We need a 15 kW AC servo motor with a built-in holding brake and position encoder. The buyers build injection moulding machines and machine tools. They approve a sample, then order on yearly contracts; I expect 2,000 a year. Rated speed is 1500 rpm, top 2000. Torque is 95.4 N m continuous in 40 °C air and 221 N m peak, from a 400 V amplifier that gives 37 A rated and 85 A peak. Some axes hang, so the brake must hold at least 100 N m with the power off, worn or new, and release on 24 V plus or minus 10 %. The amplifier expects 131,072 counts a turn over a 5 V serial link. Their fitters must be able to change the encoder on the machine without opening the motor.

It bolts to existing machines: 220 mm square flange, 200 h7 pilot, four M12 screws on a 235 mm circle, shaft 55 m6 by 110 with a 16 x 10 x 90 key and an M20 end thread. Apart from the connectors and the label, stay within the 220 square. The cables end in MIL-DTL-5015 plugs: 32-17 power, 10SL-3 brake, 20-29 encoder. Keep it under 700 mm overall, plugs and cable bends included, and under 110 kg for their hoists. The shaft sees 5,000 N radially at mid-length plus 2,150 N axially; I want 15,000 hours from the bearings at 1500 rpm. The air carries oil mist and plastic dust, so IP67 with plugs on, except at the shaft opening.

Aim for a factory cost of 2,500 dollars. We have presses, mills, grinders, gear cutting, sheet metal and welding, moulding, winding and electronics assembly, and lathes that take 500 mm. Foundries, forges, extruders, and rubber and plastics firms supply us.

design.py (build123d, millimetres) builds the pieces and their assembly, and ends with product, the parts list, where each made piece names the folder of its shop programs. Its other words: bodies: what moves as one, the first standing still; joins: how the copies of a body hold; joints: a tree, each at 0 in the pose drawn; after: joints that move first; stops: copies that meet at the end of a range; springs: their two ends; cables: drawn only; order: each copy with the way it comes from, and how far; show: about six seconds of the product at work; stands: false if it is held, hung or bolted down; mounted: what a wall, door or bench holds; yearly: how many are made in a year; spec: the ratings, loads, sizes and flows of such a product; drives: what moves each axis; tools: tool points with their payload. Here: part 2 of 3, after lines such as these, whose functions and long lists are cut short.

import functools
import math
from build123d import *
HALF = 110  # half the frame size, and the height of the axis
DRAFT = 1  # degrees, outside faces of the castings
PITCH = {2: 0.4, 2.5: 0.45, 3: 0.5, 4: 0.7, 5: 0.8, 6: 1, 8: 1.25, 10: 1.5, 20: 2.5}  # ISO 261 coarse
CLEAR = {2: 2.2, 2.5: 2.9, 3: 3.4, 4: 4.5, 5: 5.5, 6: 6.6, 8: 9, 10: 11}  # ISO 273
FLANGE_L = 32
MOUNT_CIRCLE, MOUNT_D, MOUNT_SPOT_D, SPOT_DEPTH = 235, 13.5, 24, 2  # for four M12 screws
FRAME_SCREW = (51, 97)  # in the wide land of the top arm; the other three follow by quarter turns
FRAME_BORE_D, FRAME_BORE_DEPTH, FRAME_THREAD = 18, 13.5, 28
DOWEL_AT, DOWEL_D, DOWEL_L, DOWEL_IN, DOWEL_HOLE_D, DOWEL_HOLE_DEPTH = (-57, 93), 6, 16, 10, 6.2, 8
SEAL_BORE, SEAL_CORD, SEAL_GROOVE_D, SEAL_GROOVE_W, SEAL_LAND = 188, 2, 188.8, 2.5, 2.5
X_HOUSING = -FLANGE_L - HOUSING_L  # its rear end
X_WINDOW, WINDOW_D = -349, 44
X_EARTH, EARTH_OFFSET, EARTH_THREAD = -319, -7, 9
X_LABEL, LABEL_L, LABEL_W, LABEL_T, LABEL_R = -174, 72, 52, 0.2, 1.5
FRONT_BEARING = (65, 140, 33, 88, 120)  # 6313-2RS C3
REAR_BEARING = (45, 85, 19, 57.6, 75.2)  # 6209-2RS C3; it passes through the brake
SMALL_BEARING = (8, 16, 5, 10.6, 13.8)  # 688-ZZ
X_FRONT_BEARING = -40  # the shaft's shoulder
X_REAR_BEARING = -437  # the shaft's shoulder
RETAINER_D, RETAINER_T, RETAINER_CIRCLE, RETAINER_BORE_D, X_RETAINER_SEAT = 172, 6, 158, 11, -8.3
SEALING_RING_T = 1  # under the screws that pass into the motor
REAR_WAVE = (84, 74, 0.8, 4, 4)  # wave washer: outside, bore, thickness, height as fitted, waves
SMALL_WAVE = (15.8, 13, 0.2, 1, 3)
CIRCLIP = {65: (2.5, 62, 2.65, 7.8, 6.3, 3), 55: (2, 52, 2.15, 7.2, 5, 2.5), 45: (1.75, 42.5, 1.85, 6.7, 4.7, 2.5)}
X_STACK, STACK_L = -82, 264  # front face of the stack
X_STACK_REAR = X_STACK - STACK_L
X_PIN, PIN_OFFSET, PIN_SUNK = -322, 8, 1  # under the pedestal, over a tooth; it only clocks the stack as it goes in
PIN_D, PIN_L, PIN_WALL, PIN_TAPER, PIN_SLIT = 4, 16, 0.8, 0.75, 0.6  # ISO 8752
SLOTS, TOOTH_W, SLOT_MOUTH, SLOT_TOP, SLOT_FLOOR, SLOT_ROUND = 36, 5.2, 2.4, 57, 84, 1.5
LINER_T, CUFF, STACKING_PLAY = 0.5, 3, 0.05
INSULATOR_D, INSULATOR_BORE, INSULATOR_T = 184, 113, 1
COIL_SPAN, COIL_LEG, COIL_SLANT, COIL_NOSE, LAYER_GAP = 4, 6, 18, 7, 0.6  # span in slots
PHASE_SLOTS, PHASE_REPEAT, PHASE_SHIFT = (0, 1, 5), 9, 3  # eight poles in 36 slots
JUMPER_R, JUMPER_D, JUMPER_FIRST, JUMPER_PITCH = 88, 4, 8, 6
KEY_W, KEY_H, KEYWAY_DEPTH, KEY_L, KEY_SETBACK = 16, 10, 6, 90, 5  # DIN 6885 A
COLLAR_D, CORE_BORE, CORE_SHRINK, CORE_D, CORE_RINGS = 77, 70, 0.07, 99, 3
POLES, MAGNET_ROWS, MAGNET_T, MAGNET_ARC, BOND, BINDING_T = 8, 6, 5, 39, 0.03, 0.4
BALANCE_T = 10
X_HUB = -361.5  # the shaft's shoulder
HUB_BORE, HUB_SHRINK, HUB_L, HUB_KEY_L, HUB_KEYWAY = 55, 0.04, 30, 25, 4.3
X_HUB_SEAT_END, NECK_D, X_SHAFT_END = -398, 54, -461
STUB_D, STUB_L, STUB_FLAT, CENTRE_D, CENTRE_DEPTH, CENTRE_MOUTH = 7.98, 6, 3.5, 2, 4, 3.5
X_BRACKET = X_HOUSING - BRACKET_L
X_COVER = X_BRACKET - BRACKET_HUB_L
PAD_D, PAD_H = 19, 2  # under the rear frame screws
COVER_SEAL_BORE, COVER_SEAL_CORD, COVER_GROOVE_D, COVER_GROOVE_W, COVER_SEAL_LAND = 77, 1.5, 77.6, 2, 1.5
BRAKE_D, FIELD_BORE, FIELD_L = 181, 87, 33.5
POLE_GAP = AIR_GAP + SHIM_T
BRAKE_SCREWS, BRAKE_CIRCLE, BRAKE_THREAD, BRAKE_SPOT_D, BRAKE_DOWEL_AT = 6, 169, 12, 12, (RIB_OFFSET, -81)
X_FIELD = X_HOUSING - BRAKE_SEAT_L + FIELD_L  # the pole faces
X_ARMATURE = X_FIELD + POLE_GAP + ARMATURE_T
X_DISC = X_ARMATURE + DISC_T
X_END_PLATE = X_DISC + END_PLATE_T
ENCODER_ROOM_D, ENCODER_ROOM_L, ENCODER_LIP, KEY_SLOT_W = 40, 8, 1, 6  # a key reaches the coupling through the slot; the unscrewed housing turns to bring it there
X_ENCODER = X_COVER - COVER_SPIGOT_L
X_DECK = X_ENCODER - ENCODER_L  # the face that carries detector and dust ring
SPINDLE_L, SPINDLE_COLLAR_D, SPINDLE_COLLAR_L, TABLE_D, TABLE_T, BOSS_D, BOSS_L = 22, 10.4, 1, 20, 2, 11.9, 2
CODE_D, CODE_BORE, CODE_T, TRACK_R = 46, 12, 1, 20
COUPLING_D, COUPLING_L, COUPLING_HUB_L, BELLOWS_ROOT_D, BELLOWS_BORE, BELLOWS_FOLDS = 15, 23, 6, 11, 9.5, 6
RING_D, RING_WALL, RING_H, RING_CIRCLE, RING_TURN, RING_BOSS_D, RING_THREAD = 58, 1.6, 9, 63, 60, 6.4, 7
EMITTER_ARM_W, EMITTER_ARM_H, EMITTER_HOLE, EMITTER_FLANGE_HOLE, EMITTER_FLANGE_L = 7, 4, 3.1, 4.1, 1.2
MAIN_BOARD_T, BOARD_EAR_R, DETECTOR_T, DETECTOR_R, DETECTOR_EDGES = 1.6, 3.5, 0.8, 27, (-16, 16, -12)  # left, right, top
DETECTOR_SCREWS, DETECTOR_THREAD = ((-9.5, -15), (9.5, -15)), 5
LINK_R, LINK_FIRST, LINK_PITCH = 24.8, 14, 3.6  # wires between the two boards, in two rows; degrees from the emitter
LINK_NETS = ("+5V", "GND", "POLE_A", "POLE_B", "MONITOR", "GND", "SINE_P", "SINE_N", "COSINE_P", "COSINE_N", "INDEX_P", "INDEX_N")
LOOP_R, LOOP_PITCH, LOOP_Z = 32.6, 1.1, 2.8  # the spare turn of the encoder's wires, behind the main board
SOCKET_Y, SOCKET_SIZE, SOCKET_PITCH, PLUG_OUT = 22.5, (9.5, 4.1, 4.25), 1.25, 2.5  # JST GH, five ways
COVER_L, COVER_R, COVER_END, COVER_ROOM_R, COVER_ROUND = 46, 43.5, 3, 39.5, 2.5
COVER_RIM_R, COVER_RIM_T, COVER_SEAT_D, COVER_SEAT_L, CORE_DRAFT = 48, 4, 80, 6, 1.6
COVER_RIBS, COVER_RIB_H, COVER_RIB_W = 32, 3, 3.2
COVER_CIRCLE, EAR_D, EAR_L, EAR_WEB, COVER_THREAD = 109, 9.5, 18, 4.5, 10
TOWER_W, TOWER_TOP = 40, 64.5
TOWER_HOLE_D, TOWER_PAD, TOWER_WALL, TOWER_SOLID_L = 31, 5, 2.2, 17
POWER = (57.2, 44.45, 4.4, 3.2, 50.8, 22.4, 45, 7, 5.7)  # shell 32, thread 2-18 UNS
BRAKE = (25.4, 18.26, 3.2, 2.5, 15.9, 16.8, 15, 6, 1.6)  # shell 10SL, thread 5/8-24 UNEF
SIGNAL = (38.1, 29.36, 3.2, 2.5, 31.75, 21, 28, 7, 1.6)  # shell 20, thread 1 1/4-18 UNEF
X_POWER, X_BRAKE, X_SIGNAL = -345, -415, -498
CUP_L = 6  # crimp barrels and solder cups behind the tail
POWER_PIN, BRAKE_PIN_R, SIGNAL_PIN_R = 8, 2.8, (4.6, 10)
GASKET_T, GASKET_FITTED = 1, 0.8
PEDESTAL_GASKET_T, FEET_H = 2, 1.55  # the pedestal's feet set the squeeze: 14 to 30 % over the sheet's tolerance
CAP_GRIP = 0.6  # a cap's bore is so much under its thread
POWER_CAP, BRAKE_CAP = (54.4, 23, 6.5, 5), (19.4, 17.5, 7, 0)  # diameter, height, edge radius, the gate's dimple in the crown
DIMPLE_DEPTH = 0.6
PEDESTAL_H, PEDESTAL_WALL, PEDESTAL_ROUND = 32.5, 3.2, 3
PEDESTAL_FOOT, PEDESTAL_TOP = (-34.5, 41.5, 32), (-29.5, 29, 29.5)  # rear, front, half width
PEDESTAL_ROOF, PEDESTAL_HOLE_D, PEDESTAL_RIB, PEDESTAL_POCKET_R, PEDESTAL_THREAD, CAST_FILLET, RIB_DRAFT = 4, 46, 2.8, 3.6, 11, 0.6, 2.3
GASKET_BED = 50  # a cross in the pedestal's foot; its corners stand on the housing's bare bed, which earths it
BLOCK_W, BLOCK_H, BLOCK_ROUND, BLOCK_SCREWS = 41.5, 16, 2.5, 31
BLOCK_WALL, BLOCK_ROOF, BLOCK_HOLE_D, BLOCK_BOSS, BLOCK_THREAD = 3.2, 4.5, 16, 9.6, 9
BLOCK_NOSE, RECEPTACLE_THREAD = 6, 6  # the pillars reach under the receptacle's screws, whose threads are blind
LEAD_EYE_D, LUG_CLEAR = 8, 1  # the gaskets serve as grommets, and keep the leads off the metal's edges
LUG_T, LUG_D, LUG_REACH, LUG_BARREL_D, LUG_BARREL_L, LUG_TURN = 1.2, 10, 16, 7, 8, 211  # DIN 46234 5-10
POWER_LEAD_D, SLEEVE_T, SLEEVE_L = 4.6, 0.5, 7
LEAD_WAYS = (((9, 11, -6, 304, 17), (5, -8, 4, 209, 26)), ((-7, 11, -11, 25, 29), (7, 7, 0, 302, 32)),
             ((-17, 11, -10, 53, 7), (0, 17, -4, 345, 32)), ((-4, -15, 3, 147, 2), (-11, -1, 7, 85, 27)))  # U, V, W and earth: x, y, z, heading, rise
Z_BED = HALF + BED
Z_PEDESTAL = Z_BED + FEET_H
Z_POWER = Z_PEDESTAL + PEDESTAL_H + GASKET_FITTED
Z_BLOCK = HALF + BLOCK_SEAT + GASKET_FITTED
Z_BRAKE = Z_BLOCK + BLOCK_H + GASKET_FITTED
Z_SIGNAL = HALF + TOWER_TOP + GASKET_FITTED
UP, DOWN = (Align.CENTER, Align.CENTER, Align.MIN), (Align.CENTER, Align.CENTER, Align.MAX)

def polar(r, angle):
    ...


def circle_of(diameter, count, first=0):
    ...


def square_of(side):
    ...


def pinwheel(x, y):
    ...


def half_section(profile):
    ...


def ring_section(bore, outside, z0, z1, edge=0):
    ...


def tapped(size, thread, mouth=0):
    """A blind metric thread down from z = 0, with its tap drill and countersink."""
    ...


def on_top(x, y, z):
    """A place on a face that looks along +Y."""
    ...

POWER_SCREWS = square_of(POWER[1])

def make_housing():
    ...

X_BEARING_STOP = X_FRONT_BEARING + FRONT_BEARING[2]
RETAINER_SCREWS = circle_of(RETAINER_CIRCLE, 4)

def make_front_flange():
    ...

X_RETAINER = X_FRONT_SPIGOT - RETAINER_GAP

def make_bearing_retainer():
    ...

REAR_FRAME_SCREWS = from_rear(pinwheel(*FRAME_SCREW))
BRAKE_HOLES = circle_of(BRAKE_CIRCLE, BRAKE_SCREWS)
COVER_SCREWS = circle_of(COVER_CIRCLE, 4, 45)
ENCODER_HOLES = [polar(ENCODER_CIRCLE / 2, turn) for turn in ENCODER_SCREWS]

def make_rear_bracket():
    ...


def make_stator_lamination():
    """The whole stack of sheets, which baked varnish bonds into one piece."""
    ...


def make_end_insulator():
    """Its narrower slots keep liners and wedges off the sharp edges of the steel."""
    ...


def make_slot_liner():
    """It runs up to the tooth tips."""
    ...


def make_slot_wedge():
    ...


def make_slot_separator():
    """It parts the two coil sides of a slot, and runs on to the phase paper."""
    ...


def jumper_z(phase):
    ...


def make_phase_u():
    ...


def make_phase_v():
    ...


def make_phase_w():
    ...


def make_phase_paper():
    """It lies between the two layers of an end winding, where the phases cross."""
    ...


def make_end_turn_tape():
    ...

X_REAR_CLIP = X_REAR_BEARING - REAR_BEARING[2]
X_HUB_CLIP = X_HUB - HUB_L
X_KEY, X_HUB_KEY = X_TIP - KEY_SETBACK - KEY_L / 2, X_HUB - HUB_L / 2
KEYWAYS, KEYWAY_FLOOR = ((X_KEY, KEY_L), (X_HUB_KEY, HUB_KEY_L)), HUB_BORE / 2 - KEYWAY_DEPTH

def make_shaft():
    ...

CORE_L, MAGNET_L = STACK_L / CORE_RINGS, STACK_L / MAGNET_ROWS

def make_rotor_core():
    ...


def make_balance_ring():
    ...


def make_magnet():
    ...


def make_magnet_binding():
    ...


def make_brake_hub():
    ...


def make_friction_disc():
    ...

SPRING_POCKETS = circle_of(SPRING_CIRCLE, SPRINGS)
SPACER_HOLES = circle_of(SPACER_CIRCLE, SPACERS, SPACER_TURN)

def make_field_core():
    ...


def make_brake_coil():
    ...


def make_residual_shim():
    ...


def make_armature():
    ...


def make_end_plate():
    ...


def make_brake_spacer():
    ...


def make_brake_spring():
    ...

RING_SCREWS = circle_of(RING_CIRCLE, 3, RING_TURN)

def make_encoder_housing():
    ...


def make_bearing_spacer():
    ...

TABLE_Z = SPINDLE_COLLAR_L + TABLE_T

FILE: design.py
SPINDLE_STEM = [(0, -SPINDLE_L), (STUB_D / 2, -SPINDLE_L, 0.5), (STUB_D / 2, 0), (SPINDLE_COLLAR_D / 2, 0), (SPINDLE_COLLAR_D / 2, SPINDLE_COLLAR_L), (TABLE_D / 2, SPINDLE_COLLAR_L, 0.2), (TABLE_D / 2, TABLE_Z)]
SPINDLE_HEAD = [(0, TABLE_Z + BOSS_L), (BOSS_D / 2, TABLE_Z + BOSS_L, 0.3), (BOSS_D / 2, TABLE_Z), (TABLE_D / 2, TABLE_Z)]


def make_encoder_shaft():
    with BuildPart() as spindle:
        revolve(half_section(SPINDLE_STEM + SPINDLE_HEAD[-2::-1]), Axis.Z)
        with Locations((0, STUB_FLAT, -SPINDLE_L)):  # flat for the coupling's set screw
            Box(STUB_D, STUB_D, STUB_L, align=(Align.CENTER, Align.MIN, Align.MIN), mode=Mode.SUBTRACT)
    return spindle.part


def make_code_disc():
    with BuildPart() as disc:
        revolve(half_section([(CODE_BORE / 2, 0, 0.2), (CODE_D / 2, 0), (CODE_D / 2, CODE_T), (CODE_BORE / 2, CODE_T)]), Axis.Z)
    return disc.part


COUPLING_SCREWS = (COUPLING_HUB_L / 2, COUPLING_L - COUPLING_HUB_L / 2)


def make_coupling():
    fold = (COUPLING_L - 2 * COUPLING_HUB_L) / (2 * BELLOWS_FOLDS + 1)
    with BuildPart() as coupling:
        revolve(ring_section(8, COUPLING_D, 0, COUPLING_L, 0.4), Axis.Z)
        revolve(ring_section(0, BELLOWS_BORE, COUPLING_HUB_L, COUPLING_L - COUPLING_HUB_L), Axis.Z, mode=Mode.SUBTRACT)
        for start in (COUPLING_HUB_L + 2 * fold * k for k in range(BELLOWS_FOLDS + 1)):
            revolve(ring_section(BELLOWS_ROOT_D, COUPLING_D + 1, start, start + fold), Axis.Z, mode=Mode.SUBTRACT)
        with Locations(*[on_top(0, 0, z) for z in COUPLING_SCREWS]):
            Cylinder(3 / 2, COUPLING_D, align=UP, mode=Mode.SUBTRACT)  # M3
    return coupling.part


def make_dust_ring():
    top, lean = Plane.XY.offset(RING_H), RING_H * math.tan(math.radians(DRAFT))
    with BuildPart() as ring:
        Cone(RING_D / 2 - lean, RING_D / 2, RING_H, align=UP)
        with Locations(*RING_SCREWS):
            Cone(RING_BOSS_D / 2 - lean, RING_BOSS_D / 2, RING_H, align=UP)
        Cone(RING_D / 2 - RING_WALL + lean, RING_D / 2 - RING_WALL, RING_H, align=UP, mode=Mode.SUBTRACT)
        with BuildSketch(top):  # the arm holds the emitter over the disc's track
            with Locations((0, -TRACK_R)):
                Circle(EMITTER_ARM_W / 2)
                Rectangle(EMITTER_ARM_W, RING_D / 2 - TRACK_R - 0.8, align=(Align.CENTER, Align.MAX))
        extrude(amount=-EMITTER_ARM_H, taper=1)
        fillet([e for e in ring.edges().filter_by(GeomType.BSPLINE) if e.bounding_box().size.Z > RING_H / 2], RING_WALL / 2)
        with Locations(*RING_SCREWS):
            Cone(CLEAR[2.5] / 2 + lean / 2, CLEAR[2.5] / 2 - lean / 2, RING_H, align=UP, mode=Mode.SUBTRACT)
        with Locations((0, -TRACK_R, RING_H)):
            Cylinder(EMITTER_HOLE / 2, EMITTER_ARM_H, align=DOWN, mode=Mode.SUBTRACT)
            Cylinder(EMITTER_FLANGE_HOLE / 2, EMITTER_FLANGE_L, align=DOWN, mode=Mode.SUBTRACT)
    return ring.part


LINK_ROW = [LINK_FIRST + LINK_PITCH * k for k in range(len(LINK_NETS) // 2)]
LINK_PADS = [polar(LINK_R, 270 - a) for a in LINK_ROW[::-1]] + [polar(LINK_R, 270 + a) for a in LINK_ROW]
EMITTER_PADS = [(-1.27, -TRACK_R), (1.27, -TRACK_R)]


def main_board_outline():
    with BuildSketch() as outline:
        Circle(RING_D / 2)
        with Locations(*RING_SCREWS):
            Circle(BOARD_EAR_R)
        fillet([v for v in outline.vertices() if any(math.dist((v.X, v.Y), p) < BOARD_EAR_R + 0.1 for p in RING_SCREWS) and math.hypot(v.X, v.Y) < RING_D / 2 + 0.1], 2)
    return outline.sketch


def make_main_board():
    with BuildPart() as board:
        extrude(main_board_outline(), amount=MAIN_BOARD_T)
        with Locations(*RING_SCREWS):
            Hole(2.7 / 2)
        with Locations(*EMITTER_PADS):
            Hole(0.9 / 2)
    return board.part


def detector_outline():
    left, right, top = DETECTOR_EDGES
    with BuildSketch() as outline:
        with Locations((left, top)):
            Rectangle(right - left, DETECTOR_R, align=(Align.MIN, Align.MAX))
        Circle(DETECTOR_R, mode=Mode.INTERSECT)
    return outline.sketch


def make_detector_board():
    with BuildPart() as board:
        extrude(detector_outline(), amount=DETECTOR_T)
        with Locations(*DETECTOR_SCREWS):
            Hole(CLEAR[2] / 2)
    return board.part


def make_emitter():
    with BuildPart() as led:
        Cylinder(3.8 / 2, 1, align=UP)
        Cylinder(3 / 2, 4.3, align=UP)
        fillet(led.edges().group_by(Axis.Z)[-1], 1.4)
        with Locations(*[(x, 0) for x, _ in EMITTER_PADS]):
            Box(0.5, 0.5, 3, align=DOWN)
    return led.part


def make_board_socket():
    width, depth, height = SOCKET_SIZE
    with BuildPart() as socket:
        Box(width, depth, height, align=UP)
        with Locations((0, 1, height / 2)):
            Box(width - 2, depth, height - 1.4, mode=Mode.SUBTRACT)
    return socket.part


def make_board_plug():
    width, depth, height = SOCKET_SIZE
    with BuildPart() as plug:
        with Locations((0, 1 - depth / 2, height / 2)):
            Box(width - 1.96, depth - 1 + PLUG_OUT, height - 1.4, align=(Align.CENTER, Align.MIN, Align.CENTER))
    return plug.part


# ---------------------------------------------------------------- encoder cover
SIGNAL_Z = X_COVER - X_SIGNAL


def cover_body(stock=0):
    """The die-cast outside: cup, ribs, screw ears and connector tower."""
    lean = COVER_L * math.tan(math.radians(DRAFT))
    base = Plane.XY.offset(-stock)
    ribs = [360 / COVER_RIBS * k for k in range(COVER_RIBS)]
    with BuildPart() as body:
        with Locations(base.location):
            Cone(COVER_R, COVER_R - lean, COVER_L + stock, align=UP)
        fillet(body.edges().group_by(Axis.Z)[-1], COVER_ROUND)
        with BuildSketch(base):
            with Locations(*[Location(polar(COVER_R - 0.5, a), a) for a in ribs if a % 90 != 45 and abs(a - 90) > 30]):
                SlotOverall(2 * COVER_RIB_H + 1, COVER_RIB_W)
        extrude(amount=COVER_L + stock - 0.5, taper=0.8)
        with BuildSketch(base):
            Circle(COVER_RIM_R)
        extrude(amount=COVER_RIM_T + stock, taper=2.5)
        with BuildSketch(base):
            with PolarLocations(COVER_CIRCLE / 2, 4, 45):
                Circle(EAR_D / 2)
                Rectangle(COVER_CIRCLE / 2 - COVER_R + 2, EAR_WEB, align=(Align.MAX, Align.CENTER))
        extrude(amount=EAR_L + stock, taper=1.3)
        top = TOWER_TOP + (stock + lean if stock else 0)
        with BuildSketch(base):
            with Locations((0, top)):
                Rectangle(TOWER_W, top - 30, align=(Align.CENTER, Align.MAX))
        with BuildSketch(Plane.XY.offset(COVER_L)):
            with Locations((0, TOWER_TOP + stock)):
                Rectangle(TOWER_W - 2 * lean, TOWER_TOP + stock - 30, align=(Align.CENTER, Align.MAX))
        loft()
        add(tower_pocket(COVER_L, -1, lean), mode=Mode.SUBTRACT)
    return body.part


def tower_pocket(z, way, inset=0):
    """Cores out the tower from one end, down to the wall round its bore."""
    with BuildPart() as pocket:
        with BuildSketch(Plane.XY.offset(z)) as mouth:
            with Locations((0, TOWER_TOP - TOWER_PAD)):
                Rectangle(TOWER_W - 2 * (TOWER_WALL + inset), TOWER_HOLE_D, align=(Align.CENTER, Align.MAX))
            Circle(COVER_R - inset, mode=Mode.SUBTRACT)
            fillet(mouth.vertices(), 1)
        extrude(amount=SIGNAL_Z - way * TOWER_SOLID_L / 2 - z, taper=1.5)
        with Locations(on_top(0, 0, SIGNAL_Z)):
            Cylinder(TOWER_HOLE_D / 2 + TOWER_WALL, TOWER_TOP, align=UP, mode=Mode.SUBTRACT)
    return pocket.part


def cover_core(stock=0):
    """What the die's core forms: the room for the encoder, and the tower's front pocket."""
    depth = COVER_L - COVER_END + stock
    with BuildPart() as core:
        with Locations((0, 0, -stock)):
            Cone(COVER_ROOM_R, COVER_ROOM_R - depth * math.tan(math.radians(CORE_DRAFT)), depth, align=UP)
        fillet(core.edges().group_by(Axis.Z)[-1], 1.5)
        add(tower_pocket(-stock, 1))
    return core.part


def cover_slide(beyond=0):
    """What the die's slide forms: the way down the tower."""
    depth = TOWER_TOP - COVER_ROOM_R + 7
    slope = math.tan(math.radians(2))
    with BuildPart() as slide:
        with Locations(on_top(0, TOWER_TOP - depth, SIGNAL_Z)):
            Cone(TOWER_HOLE_D / 2 - depth * slope, TOWER_HOLE_D / 2 + beyond * slope, depth + beyond, align=UP)
    return slide.part


def make_encoder_cover():
    with BuildPart() as cover:
        add(cover_body())
        add(cover_core(), mode=Mode.SUBTRACT)
        add(cover_slide(1), mode=Mode.SUBTRACT)
        revolve(half_section([(0, 0), (COVER_SEAT_D / 2 + 0.6, 0), (COVER_SEAT_D / 2, 0.6), (COVER_SEAT_D / 2, COVER_SEAT_L), (0, COVER_SEAT_L)]), Axis.Z, mode=Mode.SUBTRACT)
        with Locations(*COVER_SCREWS):
            Hole(CLEAR[4] / 2)
        with Locations(on_top(0, TOWER_TOP, SIGNAL_Z)), Locations(*square_of(SIGNAL[1])):
            Cylinder(3 / 2, TOWER_PAD + 1, align=DOWN, mode=Mode.SUBTRACT)  # M3
    return cover.part


# ---------------------------------------------------------------- connectors
def pedestal_plan(z, inset=0):
    """The pedestal's outline at a height; inset gives the room."""
    rear, front, half = (a + (b - a) * z / PEDESTAL_H for a, b in zip(PEDESTAL_FOOT, PEDESTAL_TOP))
    with BuildSketch() as plan:
        with Locations(((front + rear) / 2, 0)):
            RectangleRounded(front - rear - 2 * inset, 2 * (half - inset), 1.5 if inset else PEDESTAL_ROUND)
    return Pos(0, 0, z) * plan.sketch


def pedestal_body(stock=0):
    with BuildPart() as body:
        loft([pedestal_plan(-stock), pedestal_plan(PEDESTAL_H + stock)], ruled=True)
    return body.part


def pedestal_core(stock=0):
    ceiling = PEDESTAL_H - PEDESTAL_ROOF
    with BuildPart() as rib:  # it closes off a corner, and carries the load of the screw there
        for wall, taper, mode in ((PEDESTAL_RIB, -RIB_DRAFT, Mode.ADD), (0, RIB_DRAFT, Mode.SUBTRACT)):
            radius = PEDESTAL_POCKET_R + wall
            with BuildSketch(Plane.XY.offset(-stock)), Locations((POWER[1] / 2 - radius, POWER[1] / 2 - radius)):
                RectangleRounded(POWER[1] + 2 * wall, POWER[1] + 2 * wall, radius, align=Align.MIN)
            extrude(amount=ceiling + stock, taper=taper, mode=mode)
    with BuildPart() as core:
        loft([pedestal_plan(-stock, PEDESTAL_WALL), pedestal_plan(ceiling, PEDESTAL_WALL)], ruled=True)
        with PolarLocations(0, 4):
            add(rib.part, mode=Mode.SUBTRACT)
        fillet(core.edges().group_by(Axis.Z)[-1], CAST_FILLET)
        with Locations((0, 0, ceiling)):
            Cone(PEDESTAL_HOLE_D / 2 + 0.35, PEDESTAL_HOLE_D / 2 - 0.09 * stock, PEDESTAL_ROOF + stock, align=UP)
    return core.part


def make_power_pedestal():
    with BuildPart() as pedestal:
        add(pedestal_body(FEET_H))
        add(pedestal_core(FEET_H), mode=Mode.SUBTRACT)
        split(bisect_by=Plane.XY.offset(PEDESTAL_H), keep=Keep.BOTTOM)
        with PolarLocations(0, 2, angular_range=180):
            Box(HALF, GASKET_BED, FEET_H, align=DOWN, mode=Mode.SUBTRACT)
        with Locations(*POWER_SCREWS):
            Hole(CLEAR[4] / 2)
    return pedestal.part


def block_body(stock=0):
    with BuildPart() as body:
        with BuildSketch(Plane.XY.offset(-stock)):
            RectangleRounded(BLOCK_W, BLOCK_W, BLOCK_ROUND)
        extrude(amount=BLOCK_H + 2 * stock, taper=1.3)
    return body.part


def block_room(z=0):
    """The room's outline at a height; it leaves a pillar in each corner."""
    lean = z * math.tan(math.radians(3))
    half, boss = BLOCK_W / 2 - BLOCK_WALL - lean, BLOCK_BOSS / 2 + lean
    near, far = BRAKE[1] / math.sqrt(2), BLOCK_SCREWS / math.sqrt(2)
    with BuildSketch() as room:
        Rectangle(2 * half, 2 * half)
        with Locations(*square_of(BLOCK_SCREWS + 2 * boss)):
            RectangleRounded(4 * boss, 4 * boss, boss, mode=Mode.SUBTRACT)
        with PolarLocations((near + far) / 2, 4, 45):
            SlotCenterToCenter(far - near, BLOCK_NOSE + 2 * lean, mode=Mode.SUBTRACT)
        fillet([v for v in room.vertices() if max(abs(v.X), abs(v.Y)) > half - 0.01], 1)
    return Pos(0, 0, z) * room.sketch


def block_core(stock=0):
    ceiling = BLOCK_H - BLOCK_ROOF
    with BuildPart() as core:
        loft([block_room(-stock), block_room(ceiling)], ruled=True)
        fillet(core.edges().group_by(Axis.Z)[-1], CAST_FILLET)
        with Locations((0, 0, ceiling)):
            Cone(BLOCK_HOLE_D / 2 + 0.35, BLOCK_HOLE_D / 2 - 0.08 * stock, BLOCK_ROOF + stock, align=UP)
    return core.part


def make_brake_block():
    with BuildPart() as block:
        add(block_body())
        add(block_core(), mode=Mode.SUBTRACT)
        with Locations(*square_of(BLOCK_SCREWS)):
            Hole(CLEAR[3] / 2)
        with Locations(*[(*p, BLOCK_H) for p in square_of(BRAKE[1])]):
            add(tapped(3, RECEPTACLE_THREAD), mode=Mode.SUBTRACT)
    return block.part


POWER_PINS = square_of(2 * POWER_PIN)  # C, D, A, B
LEAD_PINS = POWER_PINS[2:] + POWER_PINS[:2]


def make_pedestal_gasket():
    with BuildPart() as gasket:
        with BuildSketch():
            add(pedestal_plan(0))
            with Locations((X_WINDOW - X_POWER, 0)):
                Circle(WINDOW_D / 2 - 1, mode=Mode.SUBTRACT)
            with Locations(Location((X_EARTH - X_POWER, EARTH_OFFSET), LUG_TURN)):  # the earth lug lies on bare metal
                Circle((LUG_D + LUG_CLEAR) / 2, mode=Mode.SUBTRACT)
                Rectangle(LUG_REACH + LUG_BARREL_L, LUG_BARREL_D + LUG_CLEAR, align=(Align.MIN, Align.CENTER), mode=Mode.SUBTRACT)
            with PolarLocations(0, 4), Locations((POWER[1] / 2 - PEDESTAL_POCKET_R, POWER[1] / 2 - PEDESTAL_POCKET_R)):  # it seals along the ribs, inside the screws
                RectangleRounded(POWER[1], POWER[1], PEDESTAL_POCKET_R, align=Align.MIN, mode=Mode.SUBTRACT)
        extrude(amount=PEDESTAL_GASKET_T)
    return gasket.part


def make_block_gasket():
    with BuildPart() as gasket:
        with BuildSketch():
            RectangleRounded(BLOCK_W, BLOCK_W, BLOCK_ROUND)
            Circle(LEAD_EYE_D / 2, mode=Mode.SUBTRACT)
            with Locations(*square_of(BLOCK_SCREWS)):
                Circle(CLEAR[3] / 2, mode=Mode.SUBTRACT)
        extrude(amount=GASKET_T)
    return gasket.part


BRAKE_PINS = circle_of(2 * BRAKE_PIN_R, 3)
SIGNAL_PINS = circle_of(2 * SIGNAL_PIN_R[1], 11, 180) + circle_of(2 * SIGNAL_PIN_R[0], 6)


def receptacle_flange(size, bore=0):
    flange, spacing, hole = size[:3]
    with BuildSketch() as plan:
        RectangleRounded(flange, flange, (flange - spacing) / 2 - 0.5)
        with Locations(*square_of(spacing)):
            Circle(hole / 2, mode=Mode.SUBTRACT)
        if bore:
            Circle(bore / 2, mode=Mode.SUBTRACT)
    return plan.sketch


def receptacle(size, pins):
    """Shell and insert; the flange's underside is z = 0."""
    _, _, _, flange_t, shell, height, tail, tail_l, pin_d = size
    mouth, insert = 0.88 * shell, height - 13
    with BuildPart() as body:
        extrude(receptacle_flange(size), amount=flange_t)
        revolve(half_section([(0, -tail_l), (tail / 2, -tail_l, 0.4), (tail / 2, flange_t), (shell / 2 - 0.7, flange_t), (shell / 2 - 0.7, height - 11), (shell / 2, height - 10.3),
                              (shell / 2, height, 0.5), (mouth / 2, height), (mouth / 2, insert), (0, insert)]), Axis.Z)
        with Locations((mouth / 2, 0, insert)):  # the key that clocks the plug
            Box(shell / 25 + 0.6, 1.5, 11, align=UP)
        with Locations(*pins):
            Hole(pin_d / 2)
            add(contact(size), mode=Mode.SUBTRACT)
    return body.part


def contact(size):
    height, tail_l, diameter = size[5], size[7], size[8]
    with BuildPart() as pin:
        revolve(half_section([(0, height - 6), (diameter / 2, height - 6, 0.3 * diameter), (diameter / 2, -tail_l - CUP_L), (0.4 * diameter, -tail_l - CUP_L), (0.4 * diameter, -tail_l - 2), (0, -tail_l - 2)]), Axis.Z)
        Cylinder(diameter / 2 + 0.4, tail_l / 3, align=DOWN)  # the collar that the insert holds
    return pin.part


def flange_gasket(size):
    with BuildPart() as gasket:
        extrude(receptacle_flange(size, size[6] + 0.5), amount=GASKET_T)
    return gasket.part


def dust_cap(size, cap):
    """The underside of its crown is z = 0."""
    diameter, height, edge, dimple = cap
    crown = height - (size[5] - size[3] - 0.5)
    with BuildPart() as body:
        with Locations((0, 0, crown)):
            Cylinder(diameter / 2, height, align=DOWN)
        fillet(body.edges().group_by(Axis.Z)[-1], edge)
        if dimple:
            ball = (dimple**2 / 4 + DIMPLE_DEPTH**2) / (2 * DIMPLE_DEPTH)
            with Locations((0, 0, crown + ball - DIMPLE_DEPTH)):
                Sphere(ball, mode=Mode.SUBTRACT)
        revolve(half_section([(0, 0), ((size[4] - CAP_GRIP) / 2, 0, 0.5), ((size[4] - CAP_GRIP) / 2, -height), (0, -height)]), Axis.Z, mode=Mode.SUBTRACT)
    return body.part


def make_power_receptacle():
    return receptacle(POWER, POWER_PINS)


def make_brake_receptacle():
    return receptacle(BRAKE, BRAKE_PINS)


def make_encoder_receptacle():
    return receptacle(SIGNAL, SIGNAL_PINS)


def make_contact_sleeve():
    with BuildPart() as sleeve:
        revolve(ring_section(POWER[8] - 0.04, POWER[8] + 2 * SLEEVE_T, -SLEEVE_L, 0), Axis.Z)
    return sleeve.part

def make_earth_lug():
    with BuildPart() as lug:
        with BuildSketch():
            Circle(LUG_D / 2)
            Rectangle(LUG_REACH, LUG_BARREL_D - 2, align=(Align.MIN, Align.CENTER))
            Circle(5.3 / 2, mode=Mode.SUBTRACT)
        extrude(amount=LUG_T)
        with Locations(Location((LUG_REACH, 0, LUG_BARREL_D / 2 + 0.05), (0, 90, 0))):
            Cylinder(LUG_BARREL_D / 2, LUG_BARREL_L, align=DOWN)
            Cylinder(POWER_LEAD_D / 2, LUG_BARREL_L, align=DOWN, mode=Mode.SUBTRACT)
    return lug.part


def make_rating_label():
    with BuildPart() as label:
        with BuildSketch():
            RectangleRounded(LABEL_L, LABEL_W, LABEL_R)
        extrude(amount=LABEL_T)
    return label.part


# ---------------------------------------------------------------- standard parts
def ball_track(size, play=0):
    bore, outside, width, _, _ = size
    with BuildPart() as track:
        with Locations((0, 0, width / 2)):
            Torus((bore + outside) / 4, 0.16 * (outside - bore) + play)
    return track.part


def inner_ring(size):
    bore, _, width, rim, _ = size
    edge = 0.03 * bore
    with BuildPart() as ring:
        revolve(half_section([(bore / 2, 0, edge), (rim / 2, 0), (rim / 2, width), (bore / 2, width, edge)]), Axis.Z)
        if size != SMALL_BEARING:
            add(ball_track(size, 0.05), mode=Mode.SUBTRACT)
    return ring.part


def outer_ring(size):
    bore, outside, width, rim, lip = size
    edge, sunk = 0.03 * bore, 0.04 * width
    with BuildPart() as ring:
        revolve(half_section([(rim / 2 + 0.1, sunk), (lip / 2, sunk), (lip / 2, 0), (outside / 2, 0, edge), (outside / 2, width, edge), (lip / 2, width), (lip / 2, width - sunk), (rim / 2 + 0.1, width - sunk)]), Axis.Z)
        if size != SMALL_BEARING:
            add(ball_track(size))
    return ring.part


def circlip(size):
    thick, groove, _, lug, back, hole = CIRCLIP[size]
    inner, across = groove / 2, 2.2 * hole
    with BuildPart() as ring:
        with BuildSketch():
            with Locations((0, 0.2 * back)):
                Circle(inner + 0.8 * back)
            with Locations((-across, -0.6 * inner), (across, -0.6 * inner)):
                Rectangle(2 * hole, inner + lug, align=(Align.CENTER, Align.MAX))
            Circle(inner + lug, mode=Mode.INTERSECT)
            Circle(inner, mode=Mode.SUBTRACT)
            Rectangle(2 * (across - hole), inner + 2 * lug, align=(Align.CENTER, Align.MAX), mode=Mode.SUBTRACT)
            down = math.sqrt((inner + lug - hole) ** 2 - across**2)
            with Locations((-across, -down), (across, -down)):
                Circle(hole / 2, mode=Mode.SUBTRACT)
        extrude(amount=thick)
    return ring.part


def wave_washer(size):
    outside, bore, thick, height, waves = size
    wave = (height - thick) / 2
    rims = [Edge.make_spline([(*polar(d / 2, a), wave + wave * math.cos(math.radians(waves * a))) for a in range(0, 360, 5)], periodic=True) for d in (bore, outside)]
    with BuildPart() as washer:
        extrude(Face.make_surface_from_curves(*rims), amount=thick, dir=(0, 0, 1))
    return washer.part


def o_ring(bore, cord):
    with BuildPart() as ring:
        Torus((bore + cord) / 2, cord / 2)
    return ring.part


def parallel_key(length):
    with BuildPart() as key:
        with BuildSketch():
            SlotOverall(length, KEY_W)
        extrude(amount=KEY_H)
        chamfer(key.edges().group_by(Axis.Z)[0] + key.edges().group_by(Axis.Z)[-1], 0.5)
    return key.part


def shank(size, length):
    return [(size / 2, -length, 0.45 * PITCH[size]), (0, -length)]


def cap_screw(size, length):
    head, key = {3: (5.5, 2.5), 4: (7, 3), 6: (10, 5), 10: (16, 8)}[size]
    with BuildPart() as screw:
        revolve(half_section([(0, size), (head / 2, size, 0.1 * size), (head / 2, 0), (size / 2, 0), *shank(size, length)]), Axis.Z)
        with BuildSketch(Plane.XY.offset(size)):
            RegularPolygon(key / 2, 6, major_radius=False)
        extrude(amount=-0.55 * size, mode=Mode.SUBTRACT)
    return screw.part


def pan_screw(size, length):
    head, height = {2: (4, 1.6), 2.5: (5, 2.1), 3: (5.6, 2.4), 4: (8, 3.1), 5: (9.5, 3.7)}[size]
    with BuildPart() as screw:
        revolve(half_section([(0, height), (head / 2, height), (head / 2, 0), (size / 2, 0), *shank(size, length)]), Axis.Z)
        fillet(screw.edges().group_by(Axis.Z)[-1], 0.55 * height)
        with Locations((0, 0, height)):
            for turn in (0, 90):
                Box(0.5 * head, 0.18 * size, 0.6 * height, rotation=(0, 0, turn), align=DOWN, mode=Mode.SUBTRACT)
    return screw.part


def make_spacer_screw():
    with BuildPart() as screw:  # ISO 10642 M5x30
        revolve(half_section([(0, 0), (5.6, 0), (2.5, -3.1), *shank(5, 30)]), Axis.Z)
        with BuildSketch():
            RegularPolygon(1.5, 6, major_radius=False)
        extrude(amount=-2.2, mode=Mode.SUBTRACT)
    return screw.part


def make_set_screw():
    with BuildPart() as screw:  # ISO 4026 M3x4
        revolve(half_section([(0, 0), (1.5, 0), (1.5, -4, 0.35), (0, -4)]), Axis.Z)
        with BuildSketch():
            RegularPolygon(0.75, 6, major_radius=False)
        extrude(amount=-1.5, mode=Mode.SUBTRACT)
    return screw.part


LOCK_WASHER_T, EARTH_WASHER_T, TOOTHED_WASHER_T = 2.5, 1.2, 0.5


def make_lock_washer():
    with BuildPart() as washer:  # DIN 7980 M10, pressed flat
        revolve(ring_section(10.2, 16, 0, LOCK_WASHER_T), Axis.Z, 355)
    return washer.part


def make_earth_lock_washer():
    with BuildPart() as washer:  # DIN 127 B M5, pressed flat
        revolve(ring_section(5.1, 9.2, 0, EARTH_WASHER_T), Axis.Z, 355)
    return washer.part


def make_toothed_washer():
    with BuildPart() as washer:  # DIN 6797 A M4, pressed flat
        with BuildSketch():
            Circle(8 / 2)
            Circle(4.3 / 2, mode=Mode.SUBTRACT)
            with PolarLocations(8 / 2, 8):
                Rectangle(2, 1.2, mode=Mode.SUBTRACT)
        extrude(amount=TOOTHED_WASHER_T)
    return washer.part


def sealing_ring(size):
    with BuildPart() as ring:  # DIN 7603 A
        revolve(ring_section(size + 0.2, size + 4, 0, SEALING_RING_T, 0.1), Axis.Z)
    return ring.part


def make_stator_pin():
    with BuildPart() as pin:
        Cylinder(PIN_D / 2, PIN_L, align=DOWN)
        chamfer(pin.edges().filter_by(GeomType.CIRCLE), PIN_TAPER, PIN_WALL / 2)
        Cylinder(PIN_D / 2 - PIN_WALL, PIN_L, align=DOWN, mode=Mode.SUBTRACT)
        Box(PIN_SLIT, PIN_D, PIN_L, align=(Align.CENTER, Align.MAX, Align.MAX), mode=Mode.SUBTRACT)
    return pin.part


def dowel_pin(diameter, length):
    with BuildPart() as dowel:
        revolve(half_section([(0, 0), (diameter / 2, 0, diameter / 10), (diameter / 2, length, diameter / 10), (0, length)]), Axis.Z)
    return dowel.part


# ---------------------------------------------------------------- places
def forward(station, turn=0):
    """On the axis, Z toward the shaft's end, Y up."""
    return Location(Plane((station, 0, HALF), x_dir=(0, 1, 0), z_dir=(1, 0, 0))) * Rot(0, 0, turn)


def rearward(station, turn=0):
    """On the axis, Z toward the encoder, Y up."""
    return Location(Plane((station, 0, HALF), x_dir=(0, -1, 0), z_dir=(-1, 0, 0))) * Rot(0, 0, turn)


def spot(place, *point):
    return [round(v, 3) for v in (place * Pos(*point)).position]


OVER = Rot(180, 0, 0)
TURNED = Pos(0, 0, HALF) * Rot(-90, 0, 0) * Pos(0, 0, -HALF)
SLOT_TURNS = [360 / SLOTS * k for k in range(SLOTS)]
MAGNET_PLACES = [(X_STACK_REAR + MAGNET_L * row, 360 / POLES * pole) for row in range(MAGNET_ROWS) for pole in range(POLES)]
FRAME_SEATS = [forward(-FRAME_BORE_DEPTH) * Pos(*p) for p in pinwheel(*FRAME_SCREW)] + [rearward(X_BRACKET - PAD_H) * Pos(*p) for p in REAR_FRAME_SCREWS]
X_SMALL_BEARINGS = (X_DECK + SMALL_BEARING[2], X_ENCODER - ENCODER_ROOM_L - ENCODER_LIP)  # their front faces
X_MAIN_BOARD = X_DECK - RING_H
AT_POWER, AT_BRAKE, AT_SIGNAL = Pos(X_POWER, 0, Z_POWER), Pos(X_BRAKE, 0, Z_BRAKE), Pos(X_SIGNAL, 0, Z_SIGNAL)
AT_SOCKET = rearward(X_MAIN_BOARD - MAIN_BOARD_T) * Pos(0, SOCKET_Y)
AT_LUG = Pos(X_EARTH, EARTH_OFFSET, Z_BED) * Rot(0, 0, LUG_TURN)
SQUEEZED = Pos(0, 0, -(GASKET_T + GASKET_FITTED) / 2)  # a gasket under its part

if __name__ == "__main__":
    insulator, liner, wedge, magnet, tape = make_end_insulator(), make_slot_liner(), make_slot_wedge(), make_magnet(), make_end_turn_tape()
    core, balance_ring, spring, spacer, spacer_screw = make_rotor_core(), make_balance_ring(), make_brake_spring(), make_brake_spacer(), make_spacer_screw()
    dowel, seal, lock_washer, toothed_washer, set_screw = dowel_pin(DOWEL_D, DOWEL_L), o_ring(SEAL_BORE, SEAL_CORD), make_lock_washer(), make_toothed_washer(), make_set_screw()
    separator, paper, sleeve, ring_m6 = make_slot_separator(), make_phase_paper(), make_contact_sleeve(), sealing_ring(6)
    small_inner, small_outer = inner_ring(SMALL_BEARING), outer_ring(SMALL_BEARING)
    power_contact, brake_contact, signal_contact = contact(POWER), contact(BRAKE), contact(SIGNAL)
    m10x40, m10x90, m6x16, m6x40, m4x25, m3x30 = cap_screw(10, 40), cap_screw(10, 90), cap_screw(6, 16), cap_screw(6, 40), cap_screw(4, 25), cap_screw(3, 30)
    m4x45, m3x25, m3x8, m2_5x16, m2x4 = pan_screw(4, 45), pan_screw(3, 25), pan_screw(3, 8), pan_screw(2.5, 16), pan_screw(2, 4)
    assembly = Compound(children=[
        forward(X_HOUSING) * make_housing(),  # Housing-1
        forward(0) * make_front_flange(),  # Front flange-1
        rearward(X_HOUSING) * make_rear_bracket(),  # Rear bracket-1
        forward(-FLANGE_L - SEAL_LAND - SEAL_GROOVE_W / 2) * seal,  # Spigot O-ring-1
        forward(X_HOUSING + SEAL_LAND + SEAL_GROOVE_W / 2) * seal,  # Spigot O-ring-2
        forward(-FLANGE_L - DOWEL_IN) * Pos(*DOWEL_AT) * dowel,  # Dowel-1
        forward(X_HOUSING + DOWEL_IN - DOWEL_L) * Pos(*DOWEL_AT) * dowel,  # Dowel-2
        rearward(X_FIELD - FIELD_L + DOWEL_IN) * Pos(*BRAKE_DOWEL_AT) * dowel,  # Dowel-3
        *[seat * lock_washer for seat in FRAME_SEATS],  # Lock washer
        *[seat * Pos(0, 0, LOCK_WASHER_T) * m10x40 for seat in FRAME_SEATS[:4]],  # Front frame screw
        *[seat * Pos(0, 0, LOCK_WASHER_T) * m10x90 for seat in FRAME_SEATS[4:]],  # Rear frame screw
        Pos(X_LABEL, 0, 2 * HALF) * make_rating_label(),  # Rating label-1
        forward(X_STACK_REAR) * make_stator_lamination(),  # Stator lamination-1
        Pos(X_PIN, PIN_OFFSET, Z_BED - PIN_SUNK) * make_stator_pin(),  # Stator pin-1
        *[forward(x) * insulator for x in (X_STACK_REAR - INSULATOR_T, X_STACK)],  # End insulator
        *[forward(X_STACK_REAR - CUFF, turn) * liner for turn in SLOT_TURNS],  # Slot liner
        *[forward(X_STACK_REAR - CUFF, turn) * wedge for turn in SLOT_TURNS],  # Slot wedge
        *[forward(X_STACK_REAR - COIL_LEG, turn) * separator for turn in SLOT_TURNS],  # Slot separator
        forward(X_STACK_REAR) * make_phase_u(),  # Phase winding U-1
        forward(X_STACK_REAR) * make_phase_v(),  # Phase winding V-1
        forward(X_STACK_REAR) * make_phase_w(),  # Phase winding W-1
        *[forward(x) * paper for x in (X_STACK + COIL_LEG, X_STACK_REAR - COIL_LEG - COIL_SLANT)],  # Phase paper
        *[forward(x) * tape for x in (X_STACK + COIL_LEG + COIL_SLANT + 1, X_STACK_REAR - COIL_LEG - COIL_SLANT - 1)],  # End turn tape
        TURNED * forward(0) * make_shaft(),  # Shaft-1
        TURNED * Pos(X_KEY, 0, HALF + KEYWAY_FLOOR) * parallel_key(KEY_L),  # Output key-1
        *[forward(x) * balance_ring for x in (X_STACK, X_STACK_REAR - BALANCE_T)],  # Balance ring
        *[forward(X_STACK - CORE_L * (k + 1)) * core for k in range(CORE_RINGS)],  # Rotor core
        *[forward(x, turn) * magnet for x, turn in MAGNET_PLACES],  # Magnet
        forward(X_STACK_REAR) * make_magnet_binding(),  # Magnet binding-1
        forward(X_FRONT_BEARING) * inner_ring(FRONT_BEARING),  # Front bearing inner ring-1
        forward(X_FRONT_BEARING) * outer_ring(FRONT_BEARING),  # Front bearing outer ring-1
        forward(X_BEARING_STOP) * circlip(65),  # Front circlip-1
        forward(X_RETAINER) * make_bearing_retainer(),  # Bearing retainer-1
        *[forward(X_RETAINER_SEAT) * Pos(*p) * ring_m6 for p in RETAINER_SCREWS],  # Retainer sealing ring
        *[forward(X_RETAINER_SEAT + SEALING_RING_T) * Pos(*p) * m6x40 for p in RETAINER_SCREWS],  # Retainer screw
        rearward(X_REAR_BEARING) * inner_ring(REAR_BEARING),  # Rear bearing inner ring-1
        rearward(X_REAR_BEARING) * outer_ring(REAR_BEARING),  # Rear bearing outer ring-1
        rearward(X_REAR_CLIP) * circlip(45),  # Rear circlip-1
        rearward(X_REAR_CLIP) * wave_washer(REAR_WAVE),  # Wave washer-1
        TURNED * Pos(X_HUB_KEY, 0, HALF + KEYWAY_FLOOR) * parallel_key(HUB_KEY_L),  # Hub key-1
        TURNED * rearward(X_HUB, 90) * make_brake_hub(),  # Brake hub-1
        rearward(X_HUB_CLIP) * circlip(55),  # Hub circlip-1
        rearward(X_FIELD) * make_field_core(),  # Field core-1
        rearward(X_FIELD) * make_brake_coil(),  # Brake coil-1
        forward(X_FIELD) * make_residual_shim(),  # Residual shim-1
        *[rearward(X_FIELD + POLE_GAP) * Pos(*p) * spring for p in SPRING_POCKETS],  # Brake spring
        rearward(X_ARMATURE) * make_armature(),  # Armature-1
        TURNED * rearward(X_DISC, 90) * make_friction_disc(),  # Friction disc-1
        rearward(X_END_PLATE) * make_end_plate(),  # End plate-1
        *[rearward(X_DISC) * Pos(*p) * spacer for p in SPACER_HOLES],  # Brake spacer
        *[rearward(X_END_PLATE - 0.03) * Pos(*p) * OVER * spacer_screw for p in SPACER_HOLES],  # Spacer screw
        *[rearward(X_BRACKET + SPOT_DEPTH) * Pos(*p) * ring_m6 for p in BRAKE_HOLES],  # Brake sealing ring
        *[rearward(X_BRACKET + SPOT_DEPTH - SEALING_RING_T) * Pos(*p) * m6x16 for p in BRAKE_HOLES],  # Brake screw
        TURNED * rearward(X_SHAFT_END) * make_coupling(),  # Coupling-1
        *[TURNED * rearward(X_SHAFT_END) * on_top(0, STUB_FLAT + 4, z) * set_screw for z in COUPLING_SCREWS],  # Set screw
        rearward(X_ENCODER) * make_encoder_housing(),  # Encoder housing-1
        *[rearward(X_DECK) * Pos(*p) * m3x30 for p in ENCODER_HOLES],  # Encoder screw
        *[rearward(x) * small_inner for x in X_SMALL_BEARINGS],  # Encoder bearing inner ring
        *[rearward(x) * small_outer for x in X_SMALL_BEARINGS],  # Encoder bearing outer ring
        rearward(X_SMALL_BEARINGS[1] - SMALL_BEARING[2]) * make_bearing_spacer(),  # Bearing spacer-1
        rearward(X_SMALL_BEARINGS[0] + SMALL_WAVE[3]) * wave_washer(SMALL_WAVE),  # Encoder wave washer-1
        TURNED * rearward(X_DECK) * make_encoder_shaft(),  # Encoder shaft-1
        rearward(X_DECK - TABLE_Z) * make_code_disc(),  # Code disc-1
        rearward(X_DECK) * make_detector_board(),  # Detector board-1
        *[rearward(X_DECK - DETECTOR_T) * Pos(*p) * m2x4 for p in DETECTOR_SCREWS],  # Detector screw
        rearward(X_DECK) * make_dust_ring(),  # Dust ring-1
        rearward(X_MAIN_BOARD) * make_main_board(),  # Main board-1
        rearward(X_MAIN_BOARD) * Pos(0, -TRACK_R) * OVER * make_emitter(),  # Emitter-1
        AT_SOCKET * make_board_socket(),  # Board socket-1
        AT_SOCKET * make_board_plug(),  # Board plug-1
        *[rearward(X_MAIN_BOARD - MAIN_BOARD_T) * Pos(*p) * m2_5x16 for p in RING_SCREWS],  # Board screw
        rearward(X_COVER - COVER_SEAL_LAND - COVER_GROOVE_W / 2) * o_ring(COVER_SEAL_BORE, COVER_SEAL_CORD),  # Cover O-ring-1
        rearward(X_COVER) * make_encoder_cover(),  # Encoder cover-1
        *[rearward(X_COVER - EAR_L) * Pos(*p) * m4x25 for p in COVER_SCREWS],  # Cover screw
        AT_SIGNAL * SQUEEZED * flange_gasket(SIGNAL),  # Encoder receptacle gasket-1
        AT_SIGNAL * make_encoder_receptacle(),  # Encoder receptacle-1
        *[AT_SIGNAL * Pos(*p) * signal_contact for p in SIGNAL_PINS],  # Encoder contact
        *[AT_SIGNAL * Pos(*p, SIGNAL[3]) * m3x8 for p in square_of(SIGNAL[1])],  # Encoder receptacle screw
        Pos(X_BRAKE, 0, Z_BLOCK) * SQUEEZED * make_block_gasket(),  # Block gasket-1
        Pos(X_BRAKE, 0, Z_BLOCK) * make_brake_block(),  # Brake connector block-1
        *[Pos(X_BRAKE, 0, Z_BLOCK + BLOCK_H) * Pos(*p) * m3x25 for p in square_of(BLOCK_SCREWS)],  # Block screw
        AT_BRAKE * SQUEEZED * flange_gasket(BRAKE),  # Brake receptacle gasket-1
        AT_BRAKE * make_brake_receptacle(),  # Brake receptacle-1
        *[AT_BRAKE * Pos(*p) * brake_contact for p in BRAKE_PINS],  # Brake contact
        *[AT_BRAKE * Pos(*p, BRAKE[3]) * m3x8 for p in square_of(BRAKE[1])],  # Brake receptacle screw
        AT_BRAKE * Pos(0, 0, BRAKE[5]) * dust_cap(BRAKE, BRAKE_CAP),  # Brake dust cap-1
        AT_LUG * make_earth_lug(),  # Earth lug-1
        AT_LUG * Pos(0, 0, LUG_T) * make_earth_lock_washer(),  # Earth lock washer-1
        AT_LUG * Pos(0, 0, LUG_T + EARTH_WASHER_T) * pan_screw(5, 10),  # Earth screw-1
        Pos(X_POWER, 0, Z_PEDESTAL - (PEDESTAL_GASKET_T + FEET_H) / 2) * make_pedestal_gasket(),  # Pedestal gasket-1
        Pos(X_POWER, 0, Z_PEDESTAL) * make_power_pedestal(),  # Power pedestal-1
        AT_POWER * SQUEEZED * flange_gasket(POWER),  # Power receptacle gasket-1
        AT_POWER * make_power_receptacle(),  # Power receptacle-1
        *[AT_POWER * Pos(*p) * power_contact for p in POWER_PINS],  # Power contact
        *[AT_POWER * Pos(*p, -POWER[7]) * sleeve for p in POWER_PINS],  # Contact sleeve
        *[AT_POWER * Pos(*p, POWER[3]) * toothed_washer for p in POWER_SCREWS],  # Toothed washer
        *[AT_POWER * Pos(*p, POWER[3] + TOOTHED_WASHER_T) * m4x45 for p in POWER_SCREWS],  # Pedestal screw
        AT_POWER * Pos(0, 0, POWER[5]) * dust_cap(POWER, POWER_CAP),  # Power dust cap-1
    ])


# ---------------------------------------------------------------- the product
def copies(name, count):
    return [f"{name}-{k + 1}" for k in range(count)]


def made(folder, material, finish, **more):
    return {"folder": folder, "material": material, "finish": finish, **more}


def bought(name, material, finish, grams, **more):
    return {"bought": name, "material": material, "finish": finish, "grams": grams, **more}


def screw(name, finish="blackened steel"):
    return {"bought": name, "finish": finish}


def put(names, way=None, travel=0):
    step = {"put": [names] if isinstance(names, str) else names}
    return {**step, "from": list(way), "travel": travel} if way else step


def wound(name):
    return {"put": [name], "in_place": "wound"}


def lead(diameter, colour, *points):
    """A wire on the frame through (place, direction) pairs."""
    return {"d": diameter, "finish": f"{colour} plastic", "through": [["frame", list(at), list(way)] for at, way in points]}


def cup(place, size, pin):
    return spot(place, *pin, -size[7] - CUP_L)


def jumper(phase, offset, side=1):
    """A place on the outside of a phase's jumper ring, at the top or the bottom."""
    return [X_STACK_REAR + jumper_z(phase), offset, HALF + side * math.sqrt((JUMPER_R + JUMPER_D / 2) ** 2 - offset**2)]


def heading(turn, rise):
    level, up = polar(1, rise)
    return [round(v, 3) for v in (*polar(level, turn), up)]


def power_lead(k, colour, start):
    way = [((X_POWER + x, y, Z_BED + z), heading(*angles)) for x, y, z, *angles in LEAD_WAYS[k]]
    return lead(POWER_LEAD_D, colour, start, *way, (cup(AT_POWER, POWER, LEAD_PINS[k]), TOP))


def spare_turn(k):
    """An encoder wire's way round the rim of the main board; it lets receptacle and cover come off."""
    board, radius = rearward(X_MAIN_BOARD - MAIN_BOARD_T), LOOP_R + LOOP_PITCH * k
    stations = [(76, LOOP_Z, 6, 0.1), *[(angle, LOOP_Z, 0, 0) for angle in (30, -25, -80, -135, -188)], (-220, 0, 0, -0.4), (-250, -2 * LOOP_Z, 25, -0.2)]  # angle, height, outward lean, rise
    return [(spot(board, *polar(radius, angle), z), spot(Rot(*board.orientation), *polar(1, angle - 90 + lean), rise)) for angle, z, lean, rise in stations]


FRONT, REAR, SIDE, TOP, BOTTOM = (1, 0, 0), (-1, 0, 0), (0, 1, 0), (0, 0, 1), (0, 0, -1)
BLACK = "#1d1d1f paint"
LINERS, SEPARATORS, WEDGES = [copies(name, SLOTS) for name in ("Slot liner", "Slot separator", "Slot wedge")]
MAGNETS, CORES = copies("Magnet", len(MAGNET_PLACES)), copies("Rotor core", CORE_RINGS)
PHASES = [f"Phase winding {p}-1" for p in "UVW"]
SLOT_PHASE = {(slot + PHASE_SHIFT * k) % PHASE_REPEAT: PHASES[k] for k in range(3) for slot in PHASE_SLOTS}
WINDING = "enamelled copper wire 0.9, grade 2, class F, 12 coils of 4 turns of 14 strands wound in place, coil ends taped, impregnated, 400 V 37 A"  # 48 % of the lined slot is copper
POWER_NAME = "box receptacle MIL-DTL-5015 CA3102E32-17P-F80, 4 crimp pins, 80 A 900 V"
BRAKE_NAME = "box receptacle MS3102A10SL-3P, 3 pins, 13 A"
SIGNAL_NAME = "box receptacle MS3102A20-29P, 17 pins, 13 A"
FRONT_NAME = "deep groove ball bearing 6313-2RS C3, 65 x 140 x 33, seals and grease for 150 C"
REAR_NAME = "deep groove ball bearing 6209-2RS C3, 45 x 85 x 19, seals and grease for 150 C"
POWER_UNIT = ["Power receptacle-1", *copies("Power contact", len(POWER_PINS))]
BRAKE_UNIT = ["Brake receptacle-1", *copies("Brake contact", len(BRAKE_PINS))]
SIGNAL_UNIT = ["Encoder receptacle-1", *copies("Encoder contact", len(SIGNAL_PINS))]
SIGNAL_WIRES = [("red", 2), ("black", 1), ("light blue", 0), ("white", 10), ("green", 9)]  # +5 V, 0 V, data, /data, frame: colour and contact

product = {
    "name": "AC servo motor, 15 kW, with brake and encoder",
    "yearly": 2000,
    "pieces": {
        "Housing": made("housing", "aluminium 6063-T6", BLACK),
        "Front flange": made("front_flange", "cast iron", BLACK),
        "Rear bracket": made("rear_bracket", "cast iron", BLACK),
        "Encoder cover": made("encoder_cover", "aluminium A380", BLACK),
        "Power pedestal": made("power_pedestal", "aluminium A380", BLACK),
        "Brake connector block": made("brake_block", "aluminium A380", BLACK),
        "Rating label": made("rating_label", "PET", "#e4e4e0 plastic"),
        "Pedestal gasket": made("pedestal_gasket", "rubber NBR", "black rubber"),
        "Block gasket": made("block_gasket", "rubber NBR", "black rubber"),
        "Stator lamination": made("stator_lamination", "electrical steel M400-50A", "steel"),
        "End insulator": made("end_insulator", "aramid paper", "#efe9d5 plastic"),
        "Slot liner": made("slot_liner", "aramid paper", "#efe9d5 plastic"),
        "Slot separator": made("slot_separator", "pultruded GRP", "#efe9d5 plastic"),  # class F
        "Slot wedge": made("slot_wedge", "pultruded GRP", "#efe9d5 plastic"),  # class F
        "Shaft": made("shaft", "steel C45", "bright steel"),
        "Rotor core": made("rotor_core", "structural steel S355", "steel"),
        "Balance ring": made("balance_ring", "stainless steel 304", "stainless steel"),
        "Bearing retainer": made("bearing_retainer", "mild steel S235", "zinc steel"),
        "Brake hub": made("brake_hub", "steel C45", "blackened steel"),
        "Friction disc": made("friction_disc", "bakelite", "#5a4632 plastic"),  # phenolic friction compound
        "Field core": made("field_core", "mild steel S235", "zinc steel"),
        "Residual shim": made("residual_shim", "PET", "#efe9d5 plastic"),
        "Armature": made("armature", "mild steel S235", "steel"),
        "End plate": made("end_plate", "mild steel S235", "steel"),
        "Brake spacer": made("brake_spacer", "steel C45", "blackened steel"),
        "Brake spring": made("brake_spring", "spring steel", "blackened steel"),
        "Encoder housing": made("encoder_housing", "aluminium 6061-T6", "aluminium"),
        "Encoder shaft": made("encoder_shaft", "stainless steel 303", "stainless steel"),
        "Bearing spacer": made("bearing_spacer", "stainless steel 303", "stainless steel"),
        "Dust ring": made("dust_ring", "PBT-GF30", "black plastic"),
        "Main board": made("main_board", "FR4", "green"),
        "Detector board": made("detector_board", "FR4", "green"),
        # Only the wire and tape of windings, lacing, binding and brake coil are bought; the maker winds them
        **{f"Phase winding {p}": bought(f"{WINDING}, phase {p}", "copper", "copper", 2800) for p in "UVW"},
        "Phase paper": bought("aramid insulating paper tape 18 x 0.25, class F, wound in place", "aramid paper", "#efe9d5 plastic", 2),
        "End turn tape": bought("polyester lacing tape, wound in place", "PET", "white plastic", 4),
        "Magnet": bought("sintered NdFeB arc magnet N38SH, 109 x 99 x 44, 39 degrees, nickel plated", "NdFeB", "nickel", 58),
        "Magnet binding": bought("glass tape in epoxy, wound in place and cured", "glass fibre epoxy", "#c9b96a plastic", 68),
        "Brake coil": bought("brake coil, 800 turns of enamelled copper wire 0.68, 16.4 ohm, potted, 24 V 35 W", "copper", "copper", 1200),
        "Front bearing inner ring": bought(FRONT_NAME, "bearing steel 100Cr6", "bright steel", 650),
        "Front bearing outer ring": bought(FRONT_NAME, "bearing steel 100Cr6", "bright steel", 1450),
        "Rear bearing inner ring": bought(REAR_NAME, "bearing steel 100Cr6", "bright steel", 140),
        "Rear bearing outer ring": bought(REAR_NAME, "bearing steel 100Cr6", "bright steel", 280),
        "Encoder bearing inner ring": {"bought": "BEARING 688"},
        "Encoder bearing outer ring": {"bought": "BEARING 688"},
        "Front circlip": bought("shaft circlip DIN 471 65 x 2.5, groove 62 x 2.65", "spring steel", "blackened spring steel", 20),
        "Hub circlip": bought("shaft circlip DIN 471 55 x 2, groove 52 x 2.15", "spring steel", "blackened spring steel", 11),
        "Rear circlip": bought("shaft circlip DIN 471 45 x 1.75, groove 42.5 x 1.85", "spring steel", "blackened spring steel", 7),
        "Wave washer": bought("wave spring washer for bearing 6209, 84 x 74 x 0.8, 4 waves, 6.1 high when free, 250 N at 4", "spring steel", "bright steel", 8),
        "Encoder wave washer": bought("wave spring washer for bearing 688, 15.8 x 13 x 0.2, 3 waves, 1.5 high when free, 12 N at 1", "spring steel", "bright steel", 0.1),
        "Output key": bought("parallel key DIN6885 A 16 x 10 x 90, steel C45", "steel C45", "bright steel", 108),
        "Hub key": bought("parallel key DIN6885 A 16 x 10 x 25, steel C45", "steel C45", "bright steel", 27),
        "Spigot O-ring": {"bought": f"ORING {SEAL_BORE}x{SEAL_CORD}", "material": "rubber NBR"},
        "Cover O-ring": {"bought": f"ORING {COVER_SEAL_BORE}x{COVER_SEAL_CORD}", "material": "rubber NBR"},
        "Stator pin": bought(f"slotted spring pin ISO 8752 {PIN_D} x {PIN_L}, heavy duty", "spring steel", "oiled spring steel", 1),
        "Retainer sealing ring": bought("flat sealing ring DIN 7603 6 x 10 x 1, copper, for M6", "copper", "copper", 0.4),
        "Brake sealing ring": bought("flat sealing ring DIN 7603 6 x 10 x 1, copper, for M6", "copper", "copper", 0.4),
        "Toothed washer": bought("toothed lock washer M4, DIN 6797 A, 4.3 x 8 x 0.5", "spring steel", "blackened steel", 0.1),  # its teeth cut the paint, and bond the receptacle to the housing
        "Earth lock washer": bought("spring lock washer M5, DIN 127 B, 5.1 x 9.2 x 1.2", "spring steel", "zinc steel", 0.4),
        "Dowel": {"bought": f"ISO2338 {DOWEL_D}x{DOWEL_L}"},
        "Lock washer": bought("spring lock washer M10, DIN 7980, square section, 10.2 x 16 x 2.5", "spring steel", "blackened steel", 2),
        # Frame, pedestal and earth screws have lock washers; all others are set with thread locker, which is not drawn
        "Front frame screw": screw("ISO4762 M10x40"),
        "Rear frame screw": screw("ISO4762 M10x90"),
        "Retainer screw": screw("ISO4762 M6x40"),
        "Brake screw": screw("ISO4762 M6x16"),
        "Spacer screw": screw("ISO10642 M5x30"),
        "Cover screw": screw("ISO4762 M4x25"),
        "Pedestal screw": screw("ISO7045 M4x45"),
        "Block screw": screw("ISO7045 M3x25"),
        "Brake receptacle screw": screw("ISO7045 M3x8"),
        "Encoder receptacle screw": screw("ISO7045 M3x8"),
        "Earth screw": screw("ISO7045 M5x10", "zinc steel"),
        "Encoder screw": screw("ISO4762 M3x30", "zinc steel"),
        "Board screw": screw("ISO7045 M2.5x16", "zinc steel"),
        "Detector screw": screw("ISO7045 M2x4", "zinc steel"),
        "Set screw": screw("ISO4026 M3x4"),
        "Coupling": bought("bellows coupling 15 x 23, bores 8, set screws M3, offset 0.2, end float 1", "aluminium", "aluminium", 6,
                           threads=[{"male": False, "d": 3, "pitch": 0.5, "from": [0, COUPLING_D / 2, z], "to": [0, 4, z]} for z in COUPLING_SCREWS]),
        "Code disc": bought("glass code disc 46 x 12 x 1, 512 sine lines, index and pole track", "glass", "clear", 4),
        "Emitter": bought("infrared LED 3 mm, point source with collimating lens, 850 nm, 50 mA, for 125 C", "epoxy", "clear", 0.1),
        "Board socket": bought("JST GH socket SM05B-GHS-TB, 5 pins, keyed", "PA6", "#efe9d5 plastic", 0.2),
